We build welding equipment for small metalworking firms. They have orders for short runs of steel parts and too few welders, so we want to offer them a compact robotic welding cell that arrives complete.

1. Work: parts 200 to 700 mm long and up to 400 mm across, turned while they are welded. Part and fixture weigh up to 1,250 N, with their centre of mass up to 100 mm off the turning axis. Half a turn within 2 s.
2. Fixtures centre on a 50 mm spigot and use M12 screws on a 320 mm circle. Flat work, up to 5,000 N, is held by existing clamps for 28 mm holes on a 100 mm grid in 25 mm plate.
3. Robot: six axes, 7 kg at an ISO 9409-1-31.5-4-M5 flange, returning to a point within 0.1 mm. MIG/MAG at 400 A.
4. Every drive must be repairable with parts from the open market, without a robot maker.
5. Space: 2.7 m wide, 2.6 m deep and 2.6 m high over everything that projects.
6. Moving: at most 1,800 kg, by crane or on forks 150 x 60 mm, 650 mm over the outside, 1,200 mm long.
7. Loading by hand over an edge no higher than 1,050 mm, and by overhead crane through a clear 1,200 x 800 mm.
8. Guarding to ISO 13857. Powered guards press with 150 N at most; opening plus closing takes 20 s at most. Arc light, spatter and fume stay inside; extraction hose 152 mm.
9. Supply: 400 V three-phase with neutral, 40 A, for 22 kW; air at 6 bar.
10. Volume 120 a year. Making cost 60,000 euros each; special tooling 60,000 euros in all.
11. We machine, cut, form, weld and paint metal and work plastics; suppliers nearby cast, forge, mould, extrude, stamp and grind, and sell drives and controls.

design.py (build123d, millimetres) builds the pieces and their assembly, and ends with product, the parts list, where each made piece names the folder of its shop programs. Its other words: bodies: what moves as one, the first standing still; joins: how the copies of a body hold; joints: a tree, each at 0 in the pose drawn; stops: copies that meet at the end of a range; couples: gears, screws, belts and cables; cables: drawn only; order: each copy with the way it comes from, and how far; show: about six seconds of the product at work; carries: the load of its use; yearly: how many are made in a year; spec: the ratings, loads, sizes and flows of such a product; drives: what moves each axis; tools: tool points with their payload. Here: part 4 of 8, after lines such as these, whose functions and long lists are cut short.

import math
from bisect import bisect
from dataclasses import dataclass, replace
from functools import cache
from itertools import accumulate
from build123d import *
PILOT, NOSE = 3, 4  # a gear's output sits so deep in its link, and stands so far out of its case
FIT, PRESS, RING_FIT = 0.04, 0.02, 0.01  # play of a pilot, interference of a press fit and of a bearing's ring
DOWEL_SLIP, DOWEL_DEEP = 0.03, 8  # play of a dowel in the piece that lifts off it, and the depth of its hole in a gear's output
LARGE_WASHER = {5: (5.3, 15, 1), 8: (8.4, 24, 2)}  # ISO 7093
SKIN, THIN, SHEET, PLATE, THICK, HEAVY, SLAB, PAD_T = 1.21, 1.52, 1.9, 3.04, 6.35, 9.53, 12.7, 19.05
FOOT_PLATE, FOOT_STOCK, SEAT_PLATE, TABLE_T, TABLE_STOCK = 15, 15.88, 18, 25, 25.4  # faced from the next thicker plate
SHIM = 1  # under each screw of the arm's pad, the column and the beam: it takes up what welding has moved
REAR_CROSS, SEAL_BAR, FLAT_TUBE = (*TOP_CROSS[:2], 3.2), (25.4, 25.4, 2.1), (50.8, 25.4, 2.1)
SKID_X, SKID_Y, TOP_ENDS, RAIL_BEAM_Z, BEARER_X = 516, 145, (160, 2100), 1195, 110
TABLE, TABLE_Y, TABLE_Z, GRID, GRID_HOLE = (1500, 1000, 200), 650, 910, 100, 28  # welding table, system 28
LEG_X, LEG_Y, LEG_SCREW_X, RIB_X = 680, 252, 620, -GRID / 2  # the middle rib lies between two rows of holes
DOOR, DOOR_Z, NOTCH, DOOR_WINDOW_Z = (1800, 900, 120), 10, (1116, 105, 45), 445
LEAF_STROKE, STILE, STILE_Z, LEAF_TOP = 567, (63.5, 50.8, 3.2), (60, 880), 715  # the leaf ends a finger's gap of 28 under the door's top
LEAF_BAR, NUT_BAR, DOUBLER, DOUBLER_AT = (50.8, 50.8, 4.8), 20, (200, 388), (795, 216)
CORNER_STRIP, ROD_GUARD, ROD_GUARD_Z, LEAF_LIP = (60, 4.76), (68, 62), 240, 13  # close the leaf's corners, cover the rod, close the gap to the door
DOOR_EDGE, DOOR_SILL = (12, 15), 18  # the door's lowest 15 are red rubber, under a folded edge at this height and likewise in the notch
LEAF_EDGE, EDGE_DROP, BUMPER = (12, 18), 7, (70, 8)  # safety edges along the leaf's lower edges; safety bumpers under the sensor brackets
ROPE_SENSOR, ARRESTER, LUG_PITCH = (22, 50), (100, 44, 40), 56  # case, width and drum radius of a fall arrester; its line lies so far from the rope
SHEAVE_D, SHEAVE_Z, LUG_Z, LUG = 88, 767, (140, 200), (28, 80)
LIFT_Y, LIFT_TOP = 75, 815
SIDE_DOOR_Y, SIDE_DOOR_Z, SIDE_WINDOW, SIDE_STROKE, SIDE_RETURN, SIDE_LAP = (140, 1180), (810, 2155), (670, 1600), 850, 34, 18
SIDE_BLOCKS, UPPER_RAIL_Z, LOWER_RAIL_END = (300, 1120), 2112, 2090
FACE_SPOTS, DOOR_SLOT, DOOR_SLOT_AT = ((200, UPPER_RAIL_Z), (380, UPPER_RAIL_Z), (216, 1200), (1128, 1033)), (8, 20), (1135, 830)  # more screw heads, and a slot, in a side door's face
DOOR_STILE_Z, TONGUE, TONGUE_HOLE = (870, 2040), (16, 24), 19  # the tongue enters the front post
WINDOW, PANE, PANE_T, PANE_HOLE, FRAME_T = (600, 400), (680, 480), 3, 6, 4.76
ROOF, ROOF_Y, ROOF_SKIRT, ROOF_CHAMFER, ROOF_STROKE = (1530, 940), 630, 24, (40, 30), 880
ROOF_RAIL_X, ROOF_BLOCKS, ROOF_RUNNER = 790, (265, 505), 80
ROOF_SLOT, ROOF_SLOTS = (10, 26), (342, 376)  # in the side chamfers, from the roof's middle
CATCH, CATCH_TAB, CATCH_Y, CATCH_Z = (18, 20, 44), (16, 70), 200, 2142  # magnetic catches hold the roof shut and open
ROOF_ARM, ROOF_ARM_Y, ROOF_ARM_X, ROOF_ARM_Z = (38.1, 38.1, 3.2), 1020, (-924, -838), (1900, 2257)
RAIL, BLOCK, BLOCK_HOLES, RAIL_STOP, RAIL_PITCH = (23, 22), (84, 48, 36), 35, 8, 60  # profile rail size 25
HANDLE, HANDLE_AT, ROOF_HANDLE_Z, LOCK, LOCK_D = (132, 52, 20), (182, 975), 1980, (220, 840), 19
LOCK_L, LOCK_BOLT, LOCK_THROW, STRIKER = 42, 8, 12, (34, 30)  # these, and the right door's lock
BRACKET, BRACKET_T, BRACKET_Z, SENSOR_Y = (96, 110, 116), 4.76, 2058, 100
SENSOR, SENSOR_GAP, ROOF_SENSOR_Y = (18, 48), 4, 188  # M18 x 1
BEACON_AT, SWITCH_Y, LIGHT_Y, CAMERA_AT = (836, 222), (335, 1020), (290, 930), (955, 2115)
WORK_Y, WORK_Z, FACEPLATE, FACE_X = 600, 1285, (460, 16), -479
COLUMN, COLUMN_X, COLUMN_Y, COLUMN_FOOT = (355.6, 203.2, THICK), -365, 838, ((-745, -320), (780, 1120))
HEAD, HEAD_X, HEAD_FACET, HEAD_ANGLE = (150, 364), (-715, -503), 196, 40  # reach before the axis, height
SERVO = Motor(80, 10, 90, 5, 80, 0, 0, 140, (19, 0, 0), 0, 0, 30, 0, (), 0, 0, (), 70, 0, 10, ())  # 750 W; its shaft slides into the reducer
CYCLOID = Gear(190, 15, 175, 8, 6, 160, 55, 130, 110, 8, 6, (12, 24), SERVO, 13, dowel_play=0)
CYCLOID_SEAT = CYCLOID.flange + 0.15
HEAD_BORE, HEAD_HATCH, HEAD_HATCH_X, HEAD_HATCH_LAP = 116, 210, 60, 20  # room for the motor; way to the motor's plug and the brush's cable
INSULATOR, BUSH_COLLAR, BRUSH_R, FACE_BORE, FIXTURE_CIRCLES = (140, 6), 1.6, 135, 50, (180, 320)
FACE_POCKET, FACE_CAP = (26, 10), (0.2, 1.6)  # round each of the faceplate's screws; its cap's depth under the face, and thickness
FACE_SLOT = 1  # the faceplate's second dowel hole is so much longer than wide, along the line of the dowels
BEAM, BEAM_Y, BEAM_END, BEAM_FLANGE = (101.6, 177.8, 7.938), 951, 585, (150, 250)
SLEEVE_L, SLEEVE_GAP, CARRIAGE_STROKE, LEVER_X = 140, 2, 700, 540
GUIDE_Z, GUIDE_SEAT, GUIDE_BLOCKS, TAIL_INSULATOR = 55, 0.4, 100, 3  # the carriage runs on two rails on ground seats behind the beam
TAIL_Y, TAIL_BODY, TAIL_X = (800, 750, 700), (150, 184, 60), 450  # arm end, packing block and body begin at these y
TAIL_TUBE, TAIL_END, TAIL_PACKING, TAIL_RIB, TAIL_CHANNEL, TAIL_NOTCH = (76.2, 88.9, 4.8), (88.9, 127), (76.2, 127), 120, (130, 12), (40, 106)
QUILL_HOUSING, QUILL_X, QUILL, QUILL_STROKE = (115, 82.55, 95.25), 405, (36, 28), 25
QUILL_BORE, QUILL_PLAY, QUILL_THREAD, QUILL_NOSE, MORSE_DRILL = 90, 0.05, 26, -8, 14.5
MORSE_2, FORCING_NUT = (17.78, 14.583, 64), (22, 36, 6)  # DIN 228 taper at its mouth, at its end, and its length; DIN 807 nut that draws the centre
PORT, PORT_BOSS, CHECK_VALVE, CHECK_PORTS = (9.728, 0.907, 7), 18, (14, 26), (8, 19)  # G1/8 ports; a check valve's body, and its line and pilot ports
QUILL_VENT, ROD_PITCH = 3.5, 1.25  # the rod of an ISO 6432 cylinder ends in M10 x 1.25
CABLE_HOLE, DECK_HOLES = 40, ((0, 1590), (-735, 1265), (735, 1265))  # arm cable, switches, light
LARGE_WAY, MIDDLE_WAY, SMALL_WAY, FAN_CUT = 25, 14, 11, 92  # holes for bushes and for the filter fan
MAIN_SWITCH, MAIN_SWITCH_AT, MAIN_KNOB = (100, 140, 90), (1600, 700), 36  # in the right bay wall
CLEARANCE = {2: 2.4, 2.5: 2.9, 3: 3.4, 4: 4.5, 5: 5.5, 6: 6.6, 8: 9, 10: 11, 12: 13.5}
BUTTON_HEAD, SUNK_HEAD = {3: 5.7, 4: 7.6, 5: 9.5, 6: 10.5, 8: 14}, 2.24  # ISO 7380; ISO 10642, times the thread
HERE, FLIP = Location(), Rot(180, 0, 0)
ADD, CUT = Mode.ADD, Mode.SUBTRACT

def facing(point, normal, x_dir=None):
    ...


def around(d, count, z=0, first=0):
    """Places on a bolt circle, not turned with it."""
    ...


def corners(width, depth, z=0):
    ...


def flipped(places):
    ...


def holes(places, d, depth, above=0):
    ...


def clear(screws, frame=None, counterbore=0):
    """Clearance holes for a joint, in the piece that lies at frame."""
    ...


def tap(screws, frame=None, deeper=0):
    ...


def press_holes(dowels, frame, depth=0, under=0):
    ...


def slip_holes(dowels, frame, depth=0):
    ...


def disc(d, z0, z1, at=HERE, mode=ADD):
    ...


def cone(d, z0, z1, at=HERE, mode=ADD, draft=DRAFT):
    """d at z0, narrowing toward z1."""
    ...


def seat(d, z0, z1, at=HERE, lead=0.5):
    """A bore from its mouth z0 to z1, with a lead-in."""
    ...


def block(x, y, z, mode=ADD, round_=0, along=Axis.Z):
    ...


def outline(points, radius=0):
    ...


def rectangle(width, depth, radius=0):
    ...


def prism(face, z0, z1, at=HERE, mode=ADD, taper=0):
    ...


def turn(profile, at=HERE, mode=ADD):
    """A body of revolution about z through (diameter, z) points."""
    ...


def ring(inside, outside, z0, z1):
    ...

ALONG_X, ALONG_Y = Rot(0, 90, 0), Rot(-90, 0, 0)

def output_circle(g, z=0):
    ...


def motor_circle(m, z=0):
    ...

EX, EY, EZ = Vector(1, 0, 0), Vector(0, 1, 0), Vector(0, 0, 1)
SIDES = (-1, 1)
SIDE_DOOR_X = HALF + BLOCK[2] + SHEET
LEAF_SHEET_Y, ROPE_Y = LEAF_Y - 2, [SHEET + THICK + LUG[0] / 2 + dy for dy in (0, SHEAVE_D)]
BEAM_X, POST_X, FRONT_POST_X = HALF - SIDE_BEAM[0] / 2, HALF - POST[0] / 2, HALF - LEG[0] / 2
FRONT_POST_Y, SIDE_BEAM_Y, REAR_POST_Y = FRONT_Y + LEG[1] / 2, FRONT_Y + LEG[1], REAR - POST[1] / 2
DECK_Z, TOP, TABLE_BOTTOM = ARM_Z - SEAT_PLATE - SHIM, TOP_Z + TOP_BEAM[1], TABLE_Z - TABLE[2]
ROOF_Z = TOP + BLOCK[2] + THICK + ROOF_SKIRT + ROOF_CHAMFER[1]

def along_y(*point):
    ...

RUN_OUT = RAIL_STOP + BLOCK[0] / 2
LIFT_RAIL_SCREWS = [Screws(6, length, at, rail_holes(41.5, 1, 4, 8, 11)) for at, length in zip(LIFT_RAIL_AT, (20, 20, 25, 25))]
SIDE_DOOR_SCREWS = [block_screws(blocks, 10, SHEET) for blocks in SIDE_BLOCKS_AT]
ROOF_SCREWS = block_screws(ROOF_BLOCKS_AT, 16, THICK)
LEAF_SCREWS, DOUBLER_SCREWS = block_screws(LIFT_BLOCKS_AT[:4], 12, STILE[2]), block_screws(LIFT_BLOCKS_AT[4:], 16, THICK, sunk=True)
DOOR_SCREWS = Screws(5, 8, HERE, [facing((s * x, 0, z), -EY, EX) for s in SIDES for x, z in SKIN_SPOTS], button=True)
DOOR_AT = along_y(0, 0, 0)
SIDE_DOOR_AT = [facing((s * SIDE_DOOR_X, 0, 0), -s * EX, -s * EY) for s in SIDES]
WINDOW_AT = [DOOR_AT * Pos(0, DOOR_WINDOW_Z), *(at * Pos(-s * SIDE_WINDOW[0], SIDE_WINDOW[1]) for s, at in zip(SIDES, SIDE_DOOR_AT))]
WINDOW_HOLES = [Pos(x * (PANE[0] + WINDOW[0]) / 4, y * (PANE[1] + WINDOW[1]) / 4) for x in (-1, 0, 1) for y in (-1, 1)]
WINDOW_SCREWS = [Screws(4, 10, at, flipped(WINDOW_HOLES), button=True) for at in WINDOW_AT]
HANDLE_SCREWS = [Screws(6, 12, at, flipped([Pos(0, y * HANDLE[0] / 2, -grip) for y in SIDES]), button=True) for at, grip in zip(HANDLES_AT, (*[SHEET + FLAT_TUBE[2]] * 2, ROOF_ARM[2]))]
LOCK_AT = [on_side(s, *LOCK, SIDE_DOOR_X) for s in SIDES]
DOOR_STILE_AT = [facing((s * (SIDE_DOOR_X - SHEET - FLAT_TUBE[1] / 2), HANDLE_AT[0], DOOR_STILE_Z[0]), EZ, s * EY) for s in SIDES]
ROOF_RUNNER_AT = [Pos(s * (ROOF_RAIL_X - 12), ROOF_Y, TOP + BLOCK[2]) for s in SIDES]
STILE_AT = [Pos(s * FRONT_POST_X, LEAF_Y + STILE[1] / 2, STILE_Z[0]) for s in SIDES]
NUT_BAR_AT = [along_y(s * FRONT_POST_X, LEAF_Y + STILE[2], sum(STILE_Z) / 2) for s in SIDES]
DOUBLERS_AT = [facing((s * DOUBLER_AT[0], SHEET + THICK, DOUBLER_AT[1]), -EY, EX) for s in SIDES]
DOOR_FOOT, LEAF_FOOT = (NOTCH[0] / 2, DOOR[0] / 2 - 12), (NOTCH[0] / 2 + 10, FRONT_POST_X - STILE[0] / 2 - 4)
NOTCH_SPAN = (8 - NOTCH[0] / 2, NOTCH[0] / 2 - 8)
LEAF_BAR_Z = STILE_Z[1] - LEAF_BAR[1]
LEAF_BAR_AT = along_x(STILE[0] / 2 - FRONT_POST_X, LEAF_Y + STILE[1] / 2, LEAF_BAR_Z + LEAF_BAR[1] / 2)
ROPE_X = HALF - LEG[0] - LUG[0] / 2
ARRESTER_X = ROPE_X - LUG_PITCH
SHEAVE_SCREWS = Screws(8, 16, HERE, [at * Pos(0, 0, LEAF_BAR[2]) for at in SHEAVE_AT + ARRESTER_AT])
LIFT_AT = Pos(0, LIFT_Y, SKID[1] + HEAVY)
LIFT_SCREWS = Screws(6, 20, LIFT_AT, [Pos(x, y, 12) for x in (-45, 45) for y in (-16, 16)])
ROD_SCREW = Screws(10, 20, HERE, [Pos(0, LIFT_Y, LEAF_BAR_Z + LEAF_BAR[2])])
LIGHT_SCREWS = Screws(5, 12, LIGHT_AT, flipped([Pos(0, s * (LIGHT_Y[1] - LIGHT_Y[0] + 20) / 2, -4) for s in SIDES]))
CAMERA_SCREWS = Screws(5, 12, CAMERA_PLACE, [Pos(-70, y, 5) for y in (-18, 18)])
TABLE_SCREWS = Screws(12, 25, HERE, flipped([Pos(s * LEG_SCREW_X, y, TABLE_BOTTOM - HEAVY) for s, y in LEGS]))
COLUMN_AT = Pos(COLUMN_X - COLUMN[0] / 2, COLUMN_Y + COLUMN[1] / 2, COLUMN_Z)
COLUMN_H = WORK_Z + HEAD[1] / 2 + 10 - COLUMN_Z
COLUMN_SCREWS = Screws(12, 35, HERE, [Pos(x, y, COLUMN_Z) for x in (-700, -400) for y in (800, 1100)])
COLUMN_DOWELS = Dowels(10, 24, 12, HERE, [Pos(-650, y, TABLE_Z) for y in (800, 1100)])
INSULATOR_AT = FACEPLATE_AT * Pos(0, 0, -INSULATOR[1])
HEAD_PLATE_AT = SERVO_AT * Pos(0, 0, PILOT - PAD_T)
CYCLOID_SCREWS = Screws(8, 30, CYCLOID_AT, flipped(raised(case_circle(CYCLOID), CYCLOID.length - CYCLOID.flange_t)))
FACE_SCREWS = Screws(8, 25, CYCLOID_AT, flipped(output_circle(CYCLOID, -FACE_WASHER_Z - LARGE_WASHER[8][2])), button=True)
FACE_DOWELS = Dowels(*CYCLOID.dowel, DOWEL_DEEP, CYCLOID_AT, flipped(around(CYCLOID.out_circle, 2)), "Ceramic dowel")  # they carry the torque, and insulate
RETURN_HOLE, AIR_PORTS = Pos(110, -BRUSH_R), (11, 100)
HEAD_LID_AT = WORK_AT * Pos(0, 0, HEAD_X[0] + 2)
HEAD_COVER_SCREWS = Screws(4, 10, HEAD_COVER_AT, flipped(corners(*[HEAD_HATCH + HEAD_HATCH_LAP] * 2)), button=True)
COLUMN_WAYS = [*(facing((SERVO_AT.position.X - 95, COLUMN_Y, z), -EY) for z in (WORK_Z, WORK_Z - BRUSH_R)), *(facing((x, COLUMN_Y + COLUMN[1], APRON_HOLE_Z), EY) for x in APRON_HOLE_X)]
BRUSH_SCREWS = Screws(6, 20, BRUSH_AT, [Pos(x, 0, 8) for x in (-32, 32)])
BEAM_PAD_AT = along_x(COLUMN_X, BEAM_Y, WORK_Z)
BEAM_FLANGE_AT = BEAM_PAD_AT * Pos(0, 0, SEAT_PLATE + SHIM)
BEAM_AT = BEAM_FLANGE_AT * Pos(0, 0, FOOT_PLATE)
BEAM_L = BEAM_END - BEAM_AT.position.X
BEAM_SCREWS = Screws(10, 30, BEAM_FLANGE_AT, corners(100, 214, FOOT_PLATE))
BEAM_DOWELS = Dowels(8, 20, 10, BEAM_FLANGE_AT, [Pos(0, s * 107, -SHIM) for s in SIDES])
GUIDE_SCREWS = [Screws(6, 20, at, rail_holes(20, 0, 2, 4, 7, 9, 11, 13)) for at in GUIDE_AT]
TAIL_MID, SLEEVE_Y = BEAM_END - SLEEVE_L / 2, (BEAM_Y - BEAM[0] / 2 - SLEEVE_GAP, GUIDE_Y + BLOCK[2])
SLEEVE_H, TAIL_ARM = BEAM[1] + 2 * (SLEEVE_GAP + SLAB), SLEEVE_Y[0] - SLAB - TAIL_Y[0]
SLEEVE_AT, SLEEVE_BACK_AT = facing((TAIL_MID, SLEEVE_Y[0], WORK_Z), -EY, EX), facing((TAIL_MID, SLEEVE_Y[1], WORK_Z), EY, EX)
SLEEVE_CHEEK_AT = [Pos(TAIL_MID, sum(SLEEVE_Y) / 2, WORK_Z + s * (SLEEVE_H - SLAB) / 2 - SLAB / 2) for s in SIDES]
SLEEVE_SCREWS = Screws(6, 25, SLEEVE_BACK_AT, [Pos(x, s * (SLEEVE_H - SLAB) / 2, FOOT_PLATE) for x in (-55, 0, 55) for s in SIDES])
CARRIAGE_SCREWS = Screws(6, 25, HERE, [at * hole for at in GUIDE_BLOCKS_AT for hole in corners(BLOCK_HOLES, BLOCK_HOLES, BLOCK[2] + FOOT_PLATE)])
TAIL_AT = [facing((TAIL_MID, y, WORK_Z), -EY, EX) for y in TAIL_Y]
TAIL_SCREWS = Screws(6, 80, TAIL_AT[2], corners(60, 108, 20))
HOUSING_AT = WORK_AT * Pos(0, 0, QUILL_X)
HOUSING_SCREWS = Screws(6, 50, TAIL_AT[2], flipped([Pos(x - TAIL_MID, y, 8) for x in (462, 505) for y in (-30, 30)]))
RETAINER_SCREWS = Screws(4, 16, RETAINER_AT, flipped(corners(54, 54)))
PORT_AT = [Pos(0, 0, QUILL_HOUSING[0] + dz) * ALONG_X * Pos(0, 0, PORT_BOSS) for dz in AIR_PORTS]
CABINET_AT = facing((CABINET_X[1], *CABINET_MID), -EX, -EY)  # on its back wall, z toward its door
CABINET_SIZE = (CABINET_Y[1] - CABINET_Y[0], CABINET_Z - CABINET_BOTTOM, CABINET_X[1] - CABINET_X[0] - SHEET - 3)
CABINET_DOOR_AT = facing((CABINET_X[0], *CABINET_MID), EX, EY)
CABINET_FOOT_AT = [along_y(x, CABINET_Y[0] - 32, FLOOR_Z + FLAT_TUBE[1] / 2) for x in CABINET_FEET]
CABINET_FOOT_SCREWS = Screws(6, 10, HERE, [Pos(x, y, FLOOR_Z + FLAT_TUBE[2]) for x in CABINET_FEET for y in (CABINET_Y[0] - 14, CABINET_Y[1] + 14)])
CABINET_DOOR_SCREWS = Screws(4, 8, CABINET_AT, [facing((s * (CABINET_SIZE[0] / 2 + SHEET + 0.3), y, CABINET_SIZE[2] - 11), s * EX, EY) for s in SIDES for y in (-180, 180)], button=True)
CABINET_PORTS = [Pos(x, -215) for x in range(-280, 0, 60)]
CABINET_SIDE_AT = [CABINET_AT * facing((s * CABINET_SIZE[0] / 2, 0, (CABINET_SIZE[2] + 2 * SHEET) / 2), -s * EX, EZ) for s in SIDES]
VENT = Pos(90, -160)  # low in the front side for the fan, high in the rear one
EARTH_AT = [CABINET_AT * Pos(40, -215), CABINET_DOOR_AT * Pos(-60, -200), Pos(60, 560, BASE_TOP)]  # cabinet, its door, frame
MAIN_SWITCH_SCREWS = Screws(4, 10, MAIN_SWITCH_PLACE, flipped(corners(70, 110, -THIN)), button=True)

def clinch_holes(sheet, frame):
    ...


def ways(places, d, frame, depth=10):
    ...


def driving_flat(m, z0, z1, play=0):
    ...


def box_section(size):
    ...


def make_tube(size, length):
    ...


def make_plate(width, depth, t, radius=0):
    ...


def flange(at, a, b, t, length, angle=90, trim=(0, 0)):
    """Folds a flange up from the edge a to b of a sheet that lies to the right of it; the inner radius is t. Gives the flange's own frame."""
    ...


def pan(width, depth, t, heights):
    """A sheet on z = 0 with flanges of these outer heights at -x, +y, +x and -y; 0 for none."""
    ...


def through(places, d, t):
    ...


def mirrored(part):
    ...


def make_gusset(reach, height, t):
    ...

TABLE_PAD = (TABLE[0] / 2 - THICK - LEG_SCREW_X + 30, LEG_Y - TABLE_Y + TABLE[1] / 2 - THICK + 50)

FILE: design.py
def make_table_pad():
    """Its screw is the origin."""
    with BuildPart() as pad:
        block((-30, TABLE_PAD[0] - 30), (-50, TABLE_PAD[1] - 50), (-SLAB / 2, SLAB / 2))
        holes([Pos(0, 0, SLAB / 2)], TABLE_SCREWS.size, SLAB)
    return pad.part


def make_leg_cap():
    """Its screw is the origin."""
    with BuildPart() as cap:
        block((-22, LEG_X - LEG_SCREW_X + 45), (-45, 45), (0, HEAVY), round_=5)
        through([HERE], CLEARANCE[12], HEAVY)
    return cap.part


def make_return_lug():
    with BuildPart() as lug:
        disc(24, 0, 4)
        block((-12, 12), (-22, 0), (0, 4))
        disc(18, -52, -20, Pos(0, 0, 9) * ALONG_Y)
        disc(10.5, 0, 4, mode=CUT)
    return lug.part


# ---------------------------------------------------------------- doors and roof
def make_rail(length, screws):
    """Profile rail along x, with an end stop at each end. Of the holes on its pitch, only those with a screw are drawn"""
    half, high = RAIL[0] / 2, RAIL[1]
    flank = [(half, 0), (half, 9), (half - 2.5, 11.5), (half - 2.5, 15), (half, 17.5), (half, high)]
    with BuildPart() as rail:
        prism(outline(flank + [(-y, z) for y, z in flank[::-1]]), 0, length, Plane.YZ.location)
        for x in (0, length - RAIL_STOP):
            block((x, x + RAIL_STOP), (-half, half), (0, high + 8))
        clear(screws, counterbore=10)
    return rail.part


def make_rail_block():
    length, width, high = BLOCK
    half, top = RAIL[0] / 2 + 0.05, RAIL[1] + 0.05
    flank = [(half, 5.5), (half, 9.02), (half - 2.5, 11.52), (half - 2.5, 14.98), (half, 17.48), (half, top)]
    with BuildPart() as runner:
        block((-length / 2, length / 2), (-width / 2, width / 2), (5.5, high), round_=2, along=Axis.X)
        prism(outline(flank + [(-y, z) for y, z in flank[::-1]]), -length, length, Plane.YZ.location, CUT)
        holes(corners(BLOCK_HOLES, BLOCK_HOLES, high), 6, 12)
    return runner.part


def window_opening(k, frame):
    prism(rectangle(*WINDOW, 3), 0, SHEET, frame.inverse() * WINDOW_AT[k], CUT)
    clear(WINDOW_SCREWS[k], frame)


def make_front_door():
    t, bend = SHEET, 2 * SHEET
    x, y1, nx, ny = DOOR[0] / 2 - bend, DOOR_Z + DOOR[1] - bend, NOTCH[0] / 2 + bend, NOTCH[1] + DOOR_EDGE[1] + bend
    y0, heel, foot = DOOR_SILL + bend, DOOR_FOOT[1] + t, DOOR_FOOT[1]
    right = [(x, y1), (x, DOOR_Z), (heel, DOOR_Z), (heel, y0), (nx, y0), (nx, ny)]
    with BuildPart() as door:
        prism(outline(right + [(-u, v) for u, v in right[::-1]]), 0, t)
        for a, b in (((-x, DOOR_Z), (-x, y1)), ((-x, y1), (x, y1)), ((x, y1), (x, DOOR_Z))):
            flange(HERE, a, b, t, DOOR[2] - bend)
        for a, b in (((nx, y0), (nx, NOTCH[1])), ((-nx, NOTCH[1]), (-nx, y0))):
            flange(HERE, a, b, t, LEAF_SHEET_Y - 6 - bend)
        for a, b in (((foot, y0), (nx, y0)), ((NOTCH_SPAN[1], ny), (NOTCH_SPAN[0], ny)), ((-nx, y0), (-foot, y0))):
            flange(HERE, a, b, t, DOOR_EDGE[0] - bend)  # for the safety edges
        window_opening(0, DOOR_AT)
        clear(DOOR_SCREWS, DOOR_AT)
    return door.part


def make_door_doubler(side):
    """Hangs on two rail blocks and a rope; the door's skin is screwed to it."""
    at = DOUBLERS_AT[side]
    with BuildPart() as doubler:
        prism(rectangle(*DOUBLER, 5), 0, THICK)
        clear(DOUBLER_SCREWS, at)
        for place in DOUBLER_SCREWS.seen_from(at):
            cone(SUNK_HEAD * DOUBLER_SCREWS.size, 0, -4, place, CUT, draft=45)
        tap(DOOR_SCREWS, at)
    return doubler.part


def make_safety_edge(span, section):
    """Reverses the door's drive when it is pressed."""
    with BuildPart() as edge:
        block(((span[0] - span[1]) / 2, (span[1] - span[0]) / 2), (0, section[0]), (0, section[1]))
        fillet(edge.edges().filter_by(Axis.X).group_by(Axis.Z)[0], 4)
    return edge.part


def make_safety_bumper():
    """Under a sensor bracket, round its sensor: it reverses the rising door."""
    with BuildPart() as bumper:
        block((-BRACKET[0] / 2, BRACKET[0] / 2), (-BRACKET[1], BUMPER[0] - BRACKET[1]), (-BUMPER[1], 0), round_=3)
        holes([Pos(0, SENSOR_Y - TOP_ENDS[0])], SENSOR[0] + 2, BUMPER[1])
    return bumper.part


def make_side_door(side):
    """The left one as seen from inside; the right one is mirrored."""
    t, bend, at = SHEET, 2 * SHEET, SIDE_DOOR_AT[0]
    (x0, x1), (y0, y1) = ((lo + bend, hi - bend) for lo, hi in (SIDE_DOOR_Y, SIDE_DOOR_Z))
    with BuildPart() as door:
        prism(outline([(x0, y0), (x0, y1), (x1, y1), (x1, y0)]), 0, t)
        front, high = flange(HERE, (x0, y0), (x0, UPPER_RAIL_Z - 16), t, SIDE_RETURN - 2 * bend), UPPER_RAIL_Z - 16 - y0
        flange(front, (0, SIDE_RETURN - 2 * bend), (high, SIDE_RETURN - 2 * bend), t, SIDE_LAP - t, -90)  # laps behind the front door's return
        flange(HERE, (x0, UPPER_RAIL_Z + 16), (x0, y1), t, SIDE_RETURN - bend)
        flange(HERE, (x0, y1), (x1, y1), t, SIDE_RETURN - bend)
        flange(HERE, (x1, y1 - 90), (x1, RAIL_BEAM_Z + 40), t, SIDE_RETURN - bend)
        flange(HERE, (x1, RAIL_BEAM_Z - 40), (x1, y0), t, SIDE_RETURN - bend)
        flange(HERE, (x1, y0), (x0, y0), t, SIDE_RETURN - bend)
        window_opening(1, at)
        clear(SIDE_DOOR_SCREWS[0], at)
        clear(HANDLE_SCREWS[0], at)
        clinch_holes("Left door", at)
        ways(LOCK_AT[:1], LOCK_D + 0.5, at)
        prism(rectangle(*DOOR_SLOT, 3), 0, t, Pos(*DOOR_SLOT_AT), CUT)
    return mirrored(door.part) if side else door.part


def make_door_stile():
    """Stiffens the free edge of a side door, and takes its handle."""
    with BuildPart() as stile:
        prism(box_section(FLAT_TUBE), 0, DOOR_STILE_Z[1] - DOOR_STILE_Z[0])
        clear(HANDLE_SCREWS[0], DOOR_STILE_AT[0], counterbore=FLAT_TUBE[1])
    return stile.part


def make_door_tongue():
    """Holds the shut door's lower corner in the front post; the hole's mouth is the origin."""
    (width, long), gap, back = TONGUE, 5, 27
    near, far = (SIDE_DOOR_X - SHEET - FRONT_POST_X - x for x in (FLAT_TUBE[1] + 1, 1))
    with BuildPart() as tongue:
        prism(outline([(-width / 2, back), (-width / 2, 12 - long), (-3, -long), (3, -long), (width / 2, 12 - long), (width / 2, gap), (near, gap), (near, -FLAT_TUBE[0]), (far, -FLAT_TUBE[0]), (far, back)], 2),
              -THICK / 2, THICK / 2)
    return tongue.part


def make_lock_striker():
    """On the back of the front post; the bolt's hole is the origin."""
    with BuildPart() as striker:
        block((SIDE_BEAM_Y - LOCK[0], SIDE_BEAM_Y - LOCK[0] + STRIKER[0]), (-STRIKER[1] / 2, STRIKER[1] / 2), (0, THICK))
        through([HERE], LOCK_BOLT + 3, THICK)
    return striker.part


def make_filter_pane():
    with BuildPart() as pane:
        prism(rectangle(*PANE, 8), 0, PANE_T)
        through(WINDOW_HOLES, PANE_HOLE, PANE_T)
    return pane.part


def make_window_frame():
    with BuildPart() as frame:
        prism(rectangle(*PANE, 8), 0, FRAME_T)
        prism(rectangle(*WINDOW, 3), 0, FRAME_T, mode=CUT)
        through(WINDOW_HOLES, 4, FRAME_T)
    return frame.part


def make_handle():
    span, reach, d = HANDLE
    with BuildPart() as handle:
        path = bow(span, reach - d / 2)
        sweep(Pos(0, -span / 2) * Face(Wire.make_circle(d / 2)), path)
        holes(flipped([Pos(0, y * span / 2) for y in SIDES]), 6, 14)
    return handle.part


def bow(span, reach):
    with BuildLine(mode=Mode.PRIVATE) as line:
        FilletPolyline((0, -span / 2, 0), (0, -span / 2, reach), (0, span / 2, reach), (0, span / 2, 0), radius=24)
    return line.wire()


def make_lock():
    with BuildPart() as lock:
        turn([(LOCK_BOLT + 0.1, -LOCK_L), (LOCK_D, -LOCK_L), (LOCK_D, 0), (26, 0), (26, 4), (20, 6), (12.1, 6), (12.1, 2), (14.1, 2), (14.1, -18 - LOCK_THROW), (LOCK_BOLT + 0.1, -18 - LOCK_THROW)])
    return lock.part


def make_lock_bolt():
    """Pushed in, it stands in the striker until the key lets it out."""
    with BuildPart() as bolt:
        turn([(0, -LOCK_L - 4), (LOCK_BOLT - 2, -LOCK_L - 4), (LOCK_BOLT, -LOCK_L - 3), (LOCK_BOLT, -18), (14, -18), (14, 2), (12, 2), (12, 6 + LOCK_THROW), (0, 6 + LOCK_THROW)])
        block((-1.2, 1.2), (-10, 10), (6 + LOCK_THROW, 20 + LOCK_THROW), round_=1)
    return bolt.part


def make_leaf_stile():
    """The inner leaf rises between frame and door, and lifts the door twice as far by its ropes."""
    with BuildPart() as stile:
        prism(box_section(STILE), 0, STILE_Z[1] - STILE_Z[0])
        clear(LEAF_SCREWS, STILE_AT[0], counterbore=STILE[1])
        clear(LIFT_RAIL_SCREWS[2], STILE_AT[0])
    return stile.part


def make_nut_bar():
    """Inside a stile, it takes the threads for the rail."""
    with BuildPart() as bar:
        prism(rectangle(NUT_BAR, STILE_Z[1] - STILE_Z[0]), 0, THICK)
        tap(LIFT_RAIL_SCREWS[2], NUT_BAR_AT[0])
    return bar.part


def make_leaf_bar():
    with BuildPart() as bar:
        prism(box_section(LEAF_BAR), 0, 2 * FRONT_POST_X - STILE[0])
        clear(SHEAVE_SCREWS, LEAF_BAR_AT, counterbore=LEAF_BAR[1])
        clear(ROD_SCREW, LEAF_BAR_AT, counterbore=LEAF_BAR[1])
    return bar.part


def make_leaf_sheet():
    t, x, y0, nx, ny = THIN, FRONT_POST_X - STILE[0] / 2 - 2 * THIN, DOOR_Z + 5, NOTCH[0] / 2 + 6, NOTCH[1] + 5
    with BuildPart() as leaf:
        prism(outline([(-x, y0), (-x, LEAF_TOP), (x, LEAF_TOP), (x, y0), (nx, y0), (nx, ny), (-nx, ny), (-nx, y0)]), 0, t)
        flange(HERE, (nx, y0), (nx, ny - t), t, 85)
        flange(HERE, (-nx, ny - t), (-nx, y0), t, 85)
        flange(HERE, (-x, STILE_Z[0]), (-x, LEAF_TOP), t, 25)
        flange(HERE, (x, LEAF_TOP), (x, STILE_Z[0]), t, 25)
        flange(HERE, (10 - ROPE_X, LEAF_TOP), (ROPE_X - 10, LEAF_TOP), t, LEAF_SHEET_Y - LEAF_LIP - t, -90)
        ways([Pos(s * ARRESTER_X, ROPE_Y[0], LEAF_TOP + 5) for s in SIDES], 10, along_y(0, LEAF_SHEET_Y, 0))  # for the arresters' lines
    return leaf.part


def make_corner_strip():
    """Rises with the leaf, and closes the corner up to the side door's lap."""
    return make_plate(CORNER_STRIP[0], STILE_Z[1] - STILE_Z[0], CORNER_STRIP[1])


def make_rod_guard():
    """Rises with the leaf, and keeps the spatter off the cylinder's rod."""
    with BuildPart() as guard:
        pan(ROD_GUARD[0], LEAF_BAR_Z - ROD_GUARD_Z, THIN, [ROD_GUARD[1], 0] * 2)
    return guard.part


def make_rope_lug():
    """The rope's hole is the origin; on the door, the other takes the arrester's line."""
    with BuildPart() as lug:
        block((-LUG[0] / 2, LUG[0] / 2), (-12, LUG[1] - 12), (0, THICK))
        through([HERE, Pos(0, LUG_PITCH)], 7, THICK)
    return lug.part


def make_sheave():
    """Hangs under the leaf's bar. Wheel and hanger are drawn as one"""
    d, drop = SHEAVE_D, SHEAVE_Z - LEAF_BAR_Z
    with BuildPart() as sheave:
        turn([(0, -6), (d + 4, -6), (d + 4, -3.5), (d - 4.5, -2.2), (d - 4.5, 2.2), (d + 4, 3.5), (d + 4, 6), (0, 6)], Pos(0, 0, drop) * ALONG_X)
        disc(14, -14, 14, Pos(0, 0, drop) * ALONG_X)
        block((-12, 12), (-16, 16), (-13, 0))
        for x in (-12, 8):
            block((x, x + 4), (-16, 16), (drop - 14, 0))
        holes([HERE], SHEAVE_SCREWS.size, 13)
    return sheave.part


def make_rope_sensor():
    """The rope's fixed end: its stud passes through the lug, and it weighs the rope's pull."""
    d, high = ROPE_SENSOR
    with BuildPart() as sensor:
        turn([(0, -15), (5, -15), (6, -14.5), (6, 0), (d, 0), (d, high - 20), (9, high - 16), (9, high), (0, high)])
    return sensor.part


def make_arrester():
    """Hangs under the leaf's bar. Its own line follows the door, and locks if the door falls. Case and drum are drawn as one"""
    d, width, _ = ARRESTER
    with BuildPart() as arrester:
        disc(d, -width / 2, width / 2, Pos(0, 0, -d / 2 - 2) * ALONG_X)
        fillet(arrester.edges().filter_by(GeomType.CIRCLE), 5)
        block((-14, 14), (-11, 20), (-16, 0))
        holes([HERE], SHEAVE_SCREWS.size, 13)
    return arrester.part


def make_lift_shelf():
    with BuildPart() as shelf:
        block((-62, 62), (-26, SKID_Y + 50 - LIFT_Y), (-HEAVY, 0), round_=4)
        tap(LIFT_SCREWS)
    return shelf.part


def make_lift_cylinder():
    """Ball screw cylinder with its braked motor beside it."""
    length = LIFT_TOP - LIFT_AT.position.Z
    with BuildPart() as cylinder:
        block((-56, 56), (-26, 26), (0, 12))
        block((-26, 26), (-26, 26), (12, length), round_=6)
        block((0, 125), (-7, 7), (30, 70))
        block((68, 128), (-24, 36), (30, 210), round_=8)
        disc(40.1, 40, 60 + LEAF_STROKE, mode=CUT)
        disc(20.1, 40, length, mode=CUT)
        clear(LIFT_SCREWS)
    return cylinder.part


def make_lift_rod():
    length = LEAF_BAR_Z - LIFT_AT.position.Z
    with BuildPart() as rod:
        turn([(0, 40), (40, 40), (40, 60), (20, 60), (20, length), (0, length)])
        holes([Pos(0, 0, length)], ROD_SCREW.size, 20)
    return rod.part


ROOF_PITCH = math.degrees(math.atan2(ROOF_CHAMFER[1], ROOF_CHAMFER[0]))
ROOF_SETBACK = [2 * SHEET * math.tan(math.radians(a / 2)) for a in (ROOF_PITCH, 90 - ROOF_PITCH)]
ROOF_FLAT, ROOF_LAP = [size / 2 - ROOF_CHAMFER[0] - ROOF_SETBACK[0] for size in ROOF], 25


def make_roof():
    """Upside down: its top is z = 0. It leaves a land for the weld all round."""
    return make_plate(2 * ROOF_FLAT[0] - 4, 2 * ROOF_FLAT[1] - 4, THIN)


def make_roof_edge(x, y, slots=()):
    """Lap, chamfer and skirt, mitred for the corner welds."""
    long, flare = math.hypot(*ROOF_CHAMFER) - sum(ROOF_SETBACK), ROOF_CHAMFER[0] - 2.5 * SHEET
    with BuildPart() as edge:
        prism(outline([(x, y), (x, -y), (x - ROOF_LAP, ROOF_LAP + 0.5 - y), (x - ROOF_LAP, y - ROOF_LAP - 0.5)]), 0, SHEET)
        chamfer_at = flange(HERE, (x, y), (x, -y), SHEET, long, ROOF_PITCH, (-flare, -flare))
        flange(chamfer_at, (-flare, long), (2 * y + flare, long), SHEET, ROOF_SKIRT - THIN - ROOF_SETBACK[1], 90 - ROOF_PITCH)
        for along in (y + s * slot for s in SIDES for slot in slots):
            prism(rectangle(*ROOF_SLOT, 4), 0, SHEET, chamfer_at * Pos(along, long / 2), CUT)
    return edge.part


def make_roof_side():
    return make_roof_edge(*ROOF_FLAT, ROOF_SLOTS)


def make_roof_front():
    return make_roof_edge(*ROOF_FLAT[::-1])


def make_roof_runner():
    with BuildPart() as runner:
        prism(rectangle(ROOF_RUNNER, ROOF[1] - 20, 4), 0, THICK)
        clear(ROOF_SCREWS, ROOF_RUNNER_AT[1])
    return runner.part


def make_roof_catch():
    """Its magnets float a little, and face both ways."""
    high, long, wide = CATCH
    with BuildPart() as catch:
        prism(rectangle(long, wide, 2), 0, high)
        through([Pos(0, y) for y in (-15, 15)], CLEARANCE[4], high)
    return catch.part


def make_catch_tab():
    return make_plate(*CATCH_TAB, THICK)


ROOF_KNEE = ROOF_ARM_X[1] - ROOF_ARM_X[0]
ROOF_ARM_CUTS = [  # length and the mitres at both ends
    (ROOF_ARM_Z[1] - ROOF_KNEE - ROOF_ARM_Z[0], 0, -22.5), (ROOF_KNEE * math.sqrt(2), 22.5, -22.5),
    (-ROOF[0] / 2 + ROOF_CHAMFER[0] * (1 + (ROOF_ARM_Z[1] - ROOF_Z + THIN) / ROOF_CHAMFER[1]) - ROOF_ARM_X[1], 22.5, ROOF_PITCH - 90)]

ROOF_ARM_AT = [Location((x, ROOF_ARM_Y, z), (0, turned, 0)) for x, z, turned in (
    (ROOF_ARM_X[0], ROOF_ARM_Z[0], 0), (ROOF_ARM_X[0], ROOF_ARM_Z[1] - ROOF_KNEE, 45), (ROOF_ARM_X[1], ROOF_ARM_Z[1], 90))]


ROOF_FOOT_AT = Pos(ROOF_ARM[0] / 2 + 2 - ROOF_RAIL_X + 12 - ROOF_RUNNER / 2, ROOF_ARM_Y, TOP + BLOCK[2] + THICK)


def make_roof_arm_foot():
    """Leads the handle's force into the runner."""
    return make_tube(ROOF_ARM, ROOF_ARM_Z[1] - ROOF_ARM[1] / 2 - ROOF_FOOT_AT.position.Z)


def make_roof_arm(k):
    length, start, end = ROOF_ARM_CUTS[k]
    with BuildPart() as arm:
        prism(box_section(ROOF_ARM), -40, length + 40)
        split(bisect_by=Plane(Rot(0, -start, 0)), keep=Keep.TOP)
        split(bisect_by=Plane(Pos(0, 0, length) * Rot(0, -end, 0)), keep=Keep.BOTTOM)
        if k == 0:
            clear(HANDLE_SCREWS[2], ROOF_ARM_AT[0], counterbore=ROOF_ARM[0])
    return arm.part


def make_switch():
    """Coded safety switch, and its tag of the same shape."""
    with BuildPart() as switch:
        block((-13, 13), (-38, 38), (0, 14), round_=4)
        block((-13, 13), (-22, 22), (14, 18), round_=3)
        through([Pos(0, y) for y in (-30, 30)], CLEARANCE[4], 14)
    return switch.part


def make_beacon():
    with BuildPart() as beacon:
        turn([(0, -10), (12, -10), (12, 0), (22, 0), (22, 6), (16, 8), (16, 60), (66, 64), (66, 68), (56, 76), (52, 150), (46, 156), (0, 156)])
    return beacon.part


def make_light():
    half = (LIGHT_Y[1] - LIGHT_Y[0]) / 2
    with BuildPart() as light:
        block((-15, 15), (-half, half), (-28, 0), round_=9, along=Axis.Y)
        block((-10, 10), (-half - 18, half + 18), (-4, 0))
        clear(LIGHT_SCREWS)
    return light.part


def make_camera():
    with BuildPart() as camera:
        block((-82, 30), (-30, 30), (0, 5), round_=5)
        block((-45, 20), (-12, 12), (5, 14))
        turn([(0, -50), (56, -50), (60, -44), (60, -10), (72, -8), (72, 50), (0, 50)], Pos(0, 0, 42) * ALONG_X)
        disc(46, -50, -42, Pos(0, 0, 42) * ALONG_X, CUT)
        clear(CAMERA_SCREWS)
    return camera.part


# ---------------------------------------------------------------- positioner
COLUMN_FOOT_AT = Pos(0, 0, TABLE_Z + SHIM)
HEAD_SHELL_AT = facing((sum(HEAD_X) / 2, WORK_Y - HEAD[0], WORK_Z), EY, -EX)
HEAD_RISE = (HEAD[1] - HEAD_FACET) / 2
HEAD_RUN = HEAD_RISE * math.tan(math.radians(HEAD_ANGLE))


def make_column_foot():
    with BuildPart() as foot:
        block(*COLUMN_FOOT, (0, FOOT_PLATE), round_=8)
        clear(COLUMN_SCREWS, COLUMN_FOOT_AT)
        slip_holes(COLUMN_DOWELS, COLUMN_FOOT_AT, SHIM + FOOT_PLATE)
    return foot.part


def make_column():
    with BuildPart() as column:
        prism(box_section(COLUMN), 0, COLUMN_H)
        ways(COLUMN_WAYS, LARGE_WAY, COLUMN_AT)
    return column.part


def make_column_cap():
    return make_plate(COLUMN[0] - 6, COLUMN[1] - 6, THICK, 9)


def make_column_gusset():
    return make_gusset(38, 62, HEAVY)


def make_headstock_shell():
    t, width = PLATE, HEAD_X[1] - HEAD_X[0]
    first, second = (2 * t * math.tan(math.radians(a / 2)) for a in (HEAD_ANGLE, 90 - HEAD_ANGLE))
    x, y, long = width / 2, HEAD_FACET / 2 - first, math.hypot(HEAD_RISE, HEAD_RUN) - first - second
    with BuildPart() as shell:
        prism(rectangle(2 * x, 2 * y), 0, t)
        for s in SIDES:
            facet = flange(HERE, (-s * x, s * y), (s * x, s * y), t, long, HEAD_ANGLE)
            flange(facet, (0, long), (width, long), t, COLUMN_Y - WORK_Y + HEAD[0] - HEAD_RUN - second, 90 - HEAD_ANGLE)
    return shell.part


def head_outline():
    """Inside the shell; the work axis is the origin."""
    x0, x1, y = PLATE - HEAD[0], COLUMN_Y - WORK_Y, HEAD[1] / 2 - PLATE
    low = HEAD_FACET / 2 - PLATE * math.tan(math.radians(HEAD_ANGLE / 2))
    run = (y - low) * math.tan(math.radians(HEAD_ANGLE))
    return outline([(x0, -low), (x0, low), (x0 + run, y), (x1, y), (x1, -y), (x0 + run, -y)], 4)


def make_headstock_plate():
    with BuildPart() as plate:
        prism(head_outline(), 0, PAD_T)
        through([HERE], HEAD_BORE, PAD_T)
        seat(CYCLOID_SEAT, PAD_T, PAD_T - PILOT)  # centres the reducer
        through([RETURN_HOLE], CABLE_HOLE, PAD_T)  # for the return cable
        tap(CYCLOID_SCREWS, HEAD_PLATE_AT)
        tap(BRUSH_SCREWS, HEAD_PLATE_AT, deeper=PAD_T)
    return plate.part


def make_headstock_lid():
    with BuildPart() as lid:
        prism(head_outline(), 0, PLATE)
        prism(Pos(HEAD_HATCH_X, 0) * rectangle(HEAD_HATCH, HEAD_HATCH, 12), 0, PLATE, mode=CUT)
        clinch_holes("Headstock lid", HEAD_LID_AT)
    return lid.part


def make_headstock_cover():
    with BuildPart() as cover:
        prism(rectangle(*[HEAD_HATCH + 2 * HEAD_HATCH_LAP] * 2, 8), 0, PLATE)
        clear(HEAD_COVER_SCREWS)
    return cover.part


def make_servo():
    m = SERVO
    with BuildPart() as servo:
        prism(rectangle(m.flange, m.flange, 5), -m.flange_t, 0)
        prism(Rot(0, 0, 22.5) * outline([tuple(Vector(42, 0).rotate(Axis.Z, 45 * k))[:2] for k in range(8)], 3), 25 - m.stack, -m.flange_t)
        disc(70, -m.stack, 25 - m.stack)
        block((36, 56), (-12, 12), (-110, -80), round_=3)
        disc(m.spigot - FIT, 0, 1.5)
        disc(m.bearing[0] + 0.1, -20, 2, mode=CUT)
        disc(44.1, -90.1, -19.9, mode=CUT)
        holes(motor_circle(m), CLEARANCE[m.screw], m.flange_t)
    return servo.part


def make_servo_rotor():
    with BuildPart() as rotor:
        turn([(0, -90), (44, -90), (44, -20), (SERVO.journal, -20), (SERVO.journal, SERVO.shaft_out), (0, SERVO.shaft_out)])
        driving_flat(SERVO, 2, SERVO.shaft_out)
    return rotor.part


def make_insulator():
    """Keeps the welding current out of the reducer."""
    d, t = INSULATOR
    with BuildPart() as insulator:
        turn([(CYCLOID.output + 0.1, -PILOT), (d, -PILOT), (d, t), (FACE_BORE - 0.1, t), (FACE_BORE - 0.1, t + 4), (FACE_BORE - 1.1, t + 4.5), (20, t + 4.5), (20, 0), (CYCLOID.output + 0.1, 0)])
        clear(FACE_SCREWS, INSULATOR_AT)
        through(around(CYCLOID.out_circle, 2), FACE_DOWELS.size + 0.2, t)
    return insulator.part


def make_faceplate():
    """One dowel stands in a reamed hole, the other in a slot that takes up the scatter of their distance."""
    d, t = FACEPLATE
    (reamed, slotted), dowel = around(CYCLOID.out_circle, 2), FACE_DOWELS.size + DOWEL_SLIP
    with BuildPart() as plate:
        turn([(FACE_BORE + 2, 0), (d - 3, 0), (d, 1.5), (d, t - 1.5), (d - 3, t), (FACE_BORE + 2, t), (FACE_BORE, t - 1), (FACE_BORE, 1)])
        bolts = output_circle(CYCLOID, t)
        holes(bolts, 10, t)
        holes(bolts, *FACE_POCKET)
        through([reamed], dowel, t)
        with BuildSketch(slotted):
            SlotCenterToCenter(FACE_SLOT, dowel)
        extrude(amount=t, mode=CUT)
        through(around(FIXTURE_CIRCLES[0], 4), 8, t)
        through(around(FIXTURE_CIRCLES[1], 8), 12, t)
    return plate.part


def make_insulating_bush(d, length, collar):
    """Keeps a screw's head and shank off the piece that it holds."""
    with BuildPart() as bush:
        turn([(d + 0.2, 0), (collar, 0), (collar, -BUSH_COLLAR), (d + 1.8, -BUSH_COLLAR), (d + 1.8, -length), (d + 0.2, -length)])
    return bush.part


def make_screw_cap():
    """Keeps chips and spatter off a faceplate screw and its washer; the fixture face is z = 0."""
    (d, deep), (under, t) = FACE_POCKET, FACE_CAP
    with BuildPart() as cap:
        disc(d + 0.2, -deep, -under)
        disc(LARGE_WASHER[FACE_SCREWS.size][1] + 0.2, -deep, -under - t, mode=CUT)
    return cap.part


def make_brush():
    """Sprung carbon that takes the welding current from the faceplate's back."""
    with BuildPart() as brush:
        block((-42, 42), (-20, 20), (0, 8), round_=4)
        block((-22, 22), (-18, 18), (8, 48), round_=3)
        block((-16, 16), (-12, 12), (48, CYCLOID.length + INSULATOR[1] - PILOT))
        clear(BRUSH_SCREWS)
    return brush.part


def make_beam_pad():
    """Welded on the column; the shims on it set the beam parallel to the work axis."""
    with BuildPart() as pad:
        prism(rectangle(*BEAM_FLANGE, 8), 0, SEAT_PLATE)
        tap(BEAM_SCREWS, BEAM_PAD_AT)
        press_holes(BEAM_DOWELS, BEAM_PAD_AT, SEAT_PLATE)
    return pad.part


def make_beam_flange():
    with BuildPart() as plate:
        prism(rectangle(*BEAM_FLANGE, 8), 0, FOOT_PLATE)
        clear(BEAM_SCREWS)
        slip_holes(BEAM_DOWELS, BEAM_FLANGE_AT, SHIM + FOOT_PLATE)
    return plate.part


GUIDE_SEATS = [((BEAM[0] / 2 - GUIDE_SEAT, BEAM[0] / 2), (s * GUIDE_Z - RAIL[0] / 2 - 0.5, s * GUIDE_Z + RAIL[0] / 2 + 0.5), (0, BEAM_L)) for s in SIDES]


def make_beam():
    with BuildPart() as beam:
        prism(box_section(BEAM), 0, BEAM_L)
        for strip, screws in zip(GUIDE_SEATS, GUIDE_SCREWS):
            block(*strip, CUT)
            tap(screws, BEAM_AT)
    return beam.part


def make_beam_cap():
    return make_plate(BEAM[0] - 6, BEAM[1] - 6, PLATE, 10)


def make_carriage_arm():
    return make_tube(TAIL_TUBE, TAIL_ARM)


def make_carriage_rib():
    return make_plate(TAIL_RIB, TAIL_ARM, HEAVY)


def make_carriage():
    return make_plate(SLEEVE_L, SLEEVE_H, SLAB)


def make_carriage_cheek(stock=0):
    """Takes a clamp lever. Its rear edge is faced after welding."""
    half = (SLEEVE_Y[1] - SLEEVE_Y[0]) / 2
    with BuildPart() as cheek:
        block((-SLEEVE_L / 2, SLEEVE_L / 2), (-half, half + stock), (0, SLAB))
        if not stock:
            through([Pos(LEVER_X - TAIL_MID, BEAM_Y - sum(SLEEVE_Y) / 2)], 10, SLAB)
            tap(SLEEVE_SCREWS, SLEEVE_CHEEK_AT[0])
    return cheek.part


def make_carriage_plate():
    """Lies on the four rail blocks."""
    x, y, narrow, end = SLEEVE_L / 2, SLEEVE_H / 2, GUIDE_Z + BLOCK[1] / 2 + 4, SLEEVE_L / 2 - GUIDE_BLOCKS - 2 * RUN_OUT + RAIL_STOP
    with BuildPart() as plate:
        prism(outline([(x, -y), (x, y), (-x, y), (-x, narrow), (end, narrow), (end, -narrow), (-x, -narrow), (-x, -y)], 4), 0, FOOT_PLATE)
        clear(SLEEVE_SCREWS)
        clear(CARRIAGE_SCREWS, SLEEVE_BACK_AT)
    return plate.part


def make_clamp_lever():
    """Its tip is the origin."""
    with BuildPart() as lever:
        turn([(0, 0), (8, 0), (10, 1), (10, 17), (18, 17), (22, 24), (22, 40), (18, 44), (0, 44)])
        prism(outline([(0, 28), (24, 40), (62, 42), (62, 52), (20, 52), (0, 43)], 3), -6, 6, Rot(0, 0, -25) * Plane.XZ.location)
    return lever.part


def make_carriage_end():
    with BuildPart() as end:
        prism(rectangle(*TAIL_END), 0, TAIL_Y[0] - TAIL_Y[1])
        tap(TAIL_SCREWS, TAIL_AT[0])
    return end.part


def make_packing_block():
    """Faced to suit, so that the centre lies on the work axis."""
    with BuildPart() as packing:
        prism(rectangle(*TAIL_PACKING), 0, TAIL_Y[1] - TAIL_Y[2] - TAIL_INSULATOR)
        clear(TAIL_SCREWS, TAIL_AT[1])
    return packing.part


def make_tail_insulator():
    """Keeps the welding current out of the centre and the rail blocks."""
    with BuildPart() as insulator:
        prism(rectangle(TAIL_PACKING[0] + 4, TAIL_PACKING[1] + 4, 4), -TAIL_INSULATOR, 0)
        clear(TAIL_SCREWS)
    return insulator.part


def make_tailstock_body():
    long, high, deep = TAIL_BODY
    x0 = TAIL_X - TAIL_MID
    with BuildPart() as tail:
        block((x0, x0 + long), (-high / 2, high / 2), (0, deep))
        block((x0, x0 + long), (-TAIL_CHANNEL[0] / 2, TAIL_CHANNEL[0] / 2), (deep - TAIL_CHANNEL[1], deep), CUT)
        block((x0 + long - TAIL_NOTCH[0], x0 + long + 20), (-TAIL_NOTCH[1] / 2, TAIL_NOTCH[1] / 2), (0, deep), CUT, 10)
        holes(TAIL_SCREWS.local, TAIL_SCREWS.size + 2, deep)
        holes(TAIL_SCREWS.local, 2 * TAIL_SCREWS.size + 1, BUSH_COLLAR, above=deep)
        clear(HOUSING_SCREWS, counterbore=8)
    return tail.part


def make_quill_housing():
    long, high, deep = QUILL_HOUSING
    back = TAIL_Y[2] - TAIL_BODY[2] + TAIL_CHANNEL[1] - WORK_Y
    with BuildPart() as housing:
        block((back - deep, back), (-high / 2, high / 2), (0, long))
        seat(QUILL[0], 0, QUILL_BORE)
        disc(22, QUILL_BORE, long, mode=CUT)  # M22 x 1.5, nose of an ISO 6432 cylinder
        holes([facing((0, -high / 2, QUILL_BORE - 2.5), -EY)], QUILL_VENT, high / 2 - 8)
        tap(HOUSING_SCREWS, HOUSING_AT)
        tap(RETAINER_SCREWS, HOUSING_AT)
    return housing.part


def make_quill_retainer():
    with BuildPart() as retainer:
        prism(rectangle(72, 72, 5), 0, THICK)
        through([HERE], QUILL[1] + 1, THICK)
        clear(RETAINER_SCREWS)
    return retainer.part


def make_quill():
    d, (mouth, end, long) = QUILL[0] - QUILL_PLAY, MORSE_2
    with BuildPart() as quill:
        turn([(mouth, QUILL_NOSE), (QUILL[1], QUILL_NOSE), (QUILL[1], QUILL_STROKE), (d - 1, QUILL_STROKE), (d, QUILL_STROKE + 0.5), (d, QUILL_BORE - 0.5), (d - 1, QUILL_BORE),
              (10, QUILL_BORE), (10, QUILL_BORE - QUILL_THREAD), (0, QUILL_BORE - QUILL_THREAD), (0, QUILL_NOSE + long + 4), (MORSE_DRILL, QUILL_NOSE + long + 1.4),
              (MORSE_DRILL, QUILL_NOSE + long), (end, QUILL_NOSE + long)])
    return quill.part


def make_centre_body():
    """Its Morse taper is wedged into the quill."""
    z, (mouth, end, long), (neck, outside, high) = QUILL_NOSE, MORSE_2, FORCING_NUT
    with BuildPart() as centre:
        turn([(0, z + long - 4), (end + (mouth - end) * 4 / long + PRESS, z + long - 4), (mouth + PRESS, z), (mouth + PRESS, z - 1), (neck, z - 1), (neck, z - high - 1), (outside, z - high - 1),
              (outside, z - 17), (16.1, z - 17), (16.1, z - 15), (26.1, z - 15), (26.1, z - 9), (0, z - 9)])
    return centre.part


def make_forcing_nut():
    neck, outside, high = FORCING_NUT
    return ring(neck, outside - 1, QUILL_NOSE - high - 1, QUILL_NOSE - 1)


def make_centre_point():
    z = QUILL_NOSE
    with BuildPart() as point:
        turn([(0, z - 9.05), (26, z - 9.05), (26, z - 14.95), (16, z - 14.95), (16, z - 19), (0.5, z - 32), (0, z - 32)])
    return point.part


def make_air_cylinder():
    """ISO 6432, bore 25."""
    z = QUILL_HOUSING[0]
    with BuildPart() as cylinder:
        turn([(10.1, z - 20), (22, z - 20), (22, z), (34, z), (34, z + 22), (30, z + 22), (30, z + 92), (34, z + 92), (34, z + 108), (20, z + 108), (20, z + 140), (0, z + 140),
              (0, z + 80), (25.1, z + 80), (25.1, z + 70 - QUILL_STROKE), (10.1, z + 70 - QUILL_STROKE)])
        for at in PORT_AT:
            disc(CHECK_VALVE[0], -3, 0, at)
        holes(PORT_AT, PORT[0], PORT[2])
    return cylinder.part


def make_check_valve():
    """Shuts the air in its end of the cylinder until the other line is fed."""
    d, high = CHECK_VALVE
    with BuildPart() as valve:
        turn([(0, 1 - PORT[2]), (PORT[0], 1 - PORT[2]), (PORT[0], 0), (d, 0), (d, high), (0, high)])
        for z, start in zip(CHECK_PORTS, (-d, 0)):
            disc(8, start, d, Pos(0, 0, z) * ALONG_Y)
    return valve.part


def make_air_rod():
    z = QUILL_HOUSING[0]
    with BuildPart() as rod:
        turn([(0, QUILL_BORE - 16), (10, QUILL_BORE - 16), (10, z + 70), (25, z + 70), (25, z + 80), (0, z + 80)])
    return rod.part


# ---------------------------------------------------------------- cabinet and welding set
def make_cabinet_body():
    width, height, depth = CABINET_SIZE
    with BuildPart() as cabinet:
        pan(width, height, SHEET, (0, depth, 0, depth))
        clinch_holes("Cabinet body", CABINET_AT)
        through(CABINET_PORTS, CABLE_HOLE + 0.5, SHEET)
        through([CABINET_AT.inverse() * EARTH_AT[0]], 6, SHEET)
    return cabinet.part


def make_cabinet_side():
    _, height, depth = CABINET_SIZE
    with BuildPart() as side:
        pan(depth - 2 * SHEET, height - 2 * SHEET, SHEET, (0, 18, 0, 18))
        clinch_holes("Cabinet side-1", CABINET_SIDE_AT[0])
        prism(rectangle(FAN_CUT, FAN_CUT, 2), 0, SHEET, VENT, CUT)
    return side.part


def make_cabinet_door():
    width, height, _ = CABINET_SIZE
    with BuildPart() as door:
        pan(width + 2 * SHEET + 0.6, height + 2 * SHEET + 0.6, SHEET, (26, 26, 26, 0))
        clear(CABINET_DOOR_SCREWS, CABINET_DOOR_AT)
        through([CABINET_DOOR_AT.inverse() * EARTH_AT[1]], 6, SHEET)
    return door.part


def make_vent(depth):
    """Louvred filter that snaps into a square opening; the deeper one holds the fan."""
    size = FAN_CUT - 0.2
    with BuildPart() as vent:
        prism(rectangle(FAN_CUT + 14, FAN_CUT + 14, 5), -5, 0)
        prism(rectangle(size, size, 2), 0, depth)
        for s in SIDES:
            prism(outline([(s * (size / 2 - 1), SHEET), (s * (size / 2 + 0.7), SHEET), (s * (size / 2 - 1), SHEET + 8)]), -8, 8, ACROSS)
        prism(rectangle(size - 3, size - 3, 1), -2, depth, mode=CUT)
        for x in range(-36, 37, 9):
            block((x - 3, x + 3), (-40, 40), (-5, 0), CUT)
    return vent.part


def make_earth_stud():
    with BuildPart() as stud:
        turn([(0, 0), (6, 0), (6, 15.4), (4.8, 16), (0, 16)])
    return stud.part


def make_ring_lug():
    with BuildPart() as lug:
        disc(13, 0, 1)
        block((0, 22), (-3.5, 3.5), (0, 1))
        block((12, 22), (-3.5, 3.5), (1, 7), round_=2, along=Axis.X)
        disc(6.4, 0, 1, mode=CUT)
    return lug.part


def make_main_switch():
    """In its insulated case behind the bay wall; the knob takes a padlock."""
    with BuildPart() as switch:
        prism(rectangle(*MAIN_SWITCH[:2], 6), 0, MAIN_SWITCH[2])
        disc(MAIN_KNOB, -12, 0)
        block((-4, 4), (1 - MAIN_KNOB / 2, MAIN_KNOB / 2 - 1), (-30, -12), round_=3)
        tap(MAIN_SWITCH_SCREWS)
    return switch.part


def make_cabinet_foot():
    with BuildPart() as foot:
        prism(box_section(FLAT_TUBE), 0, CABINET_SIZE[0] + 64)
        clear(CABINET_FOOT_SCREWS, CABINET_FOOT_AT[0], counterbore=FLAT_TUBE[1])
    return foot.part
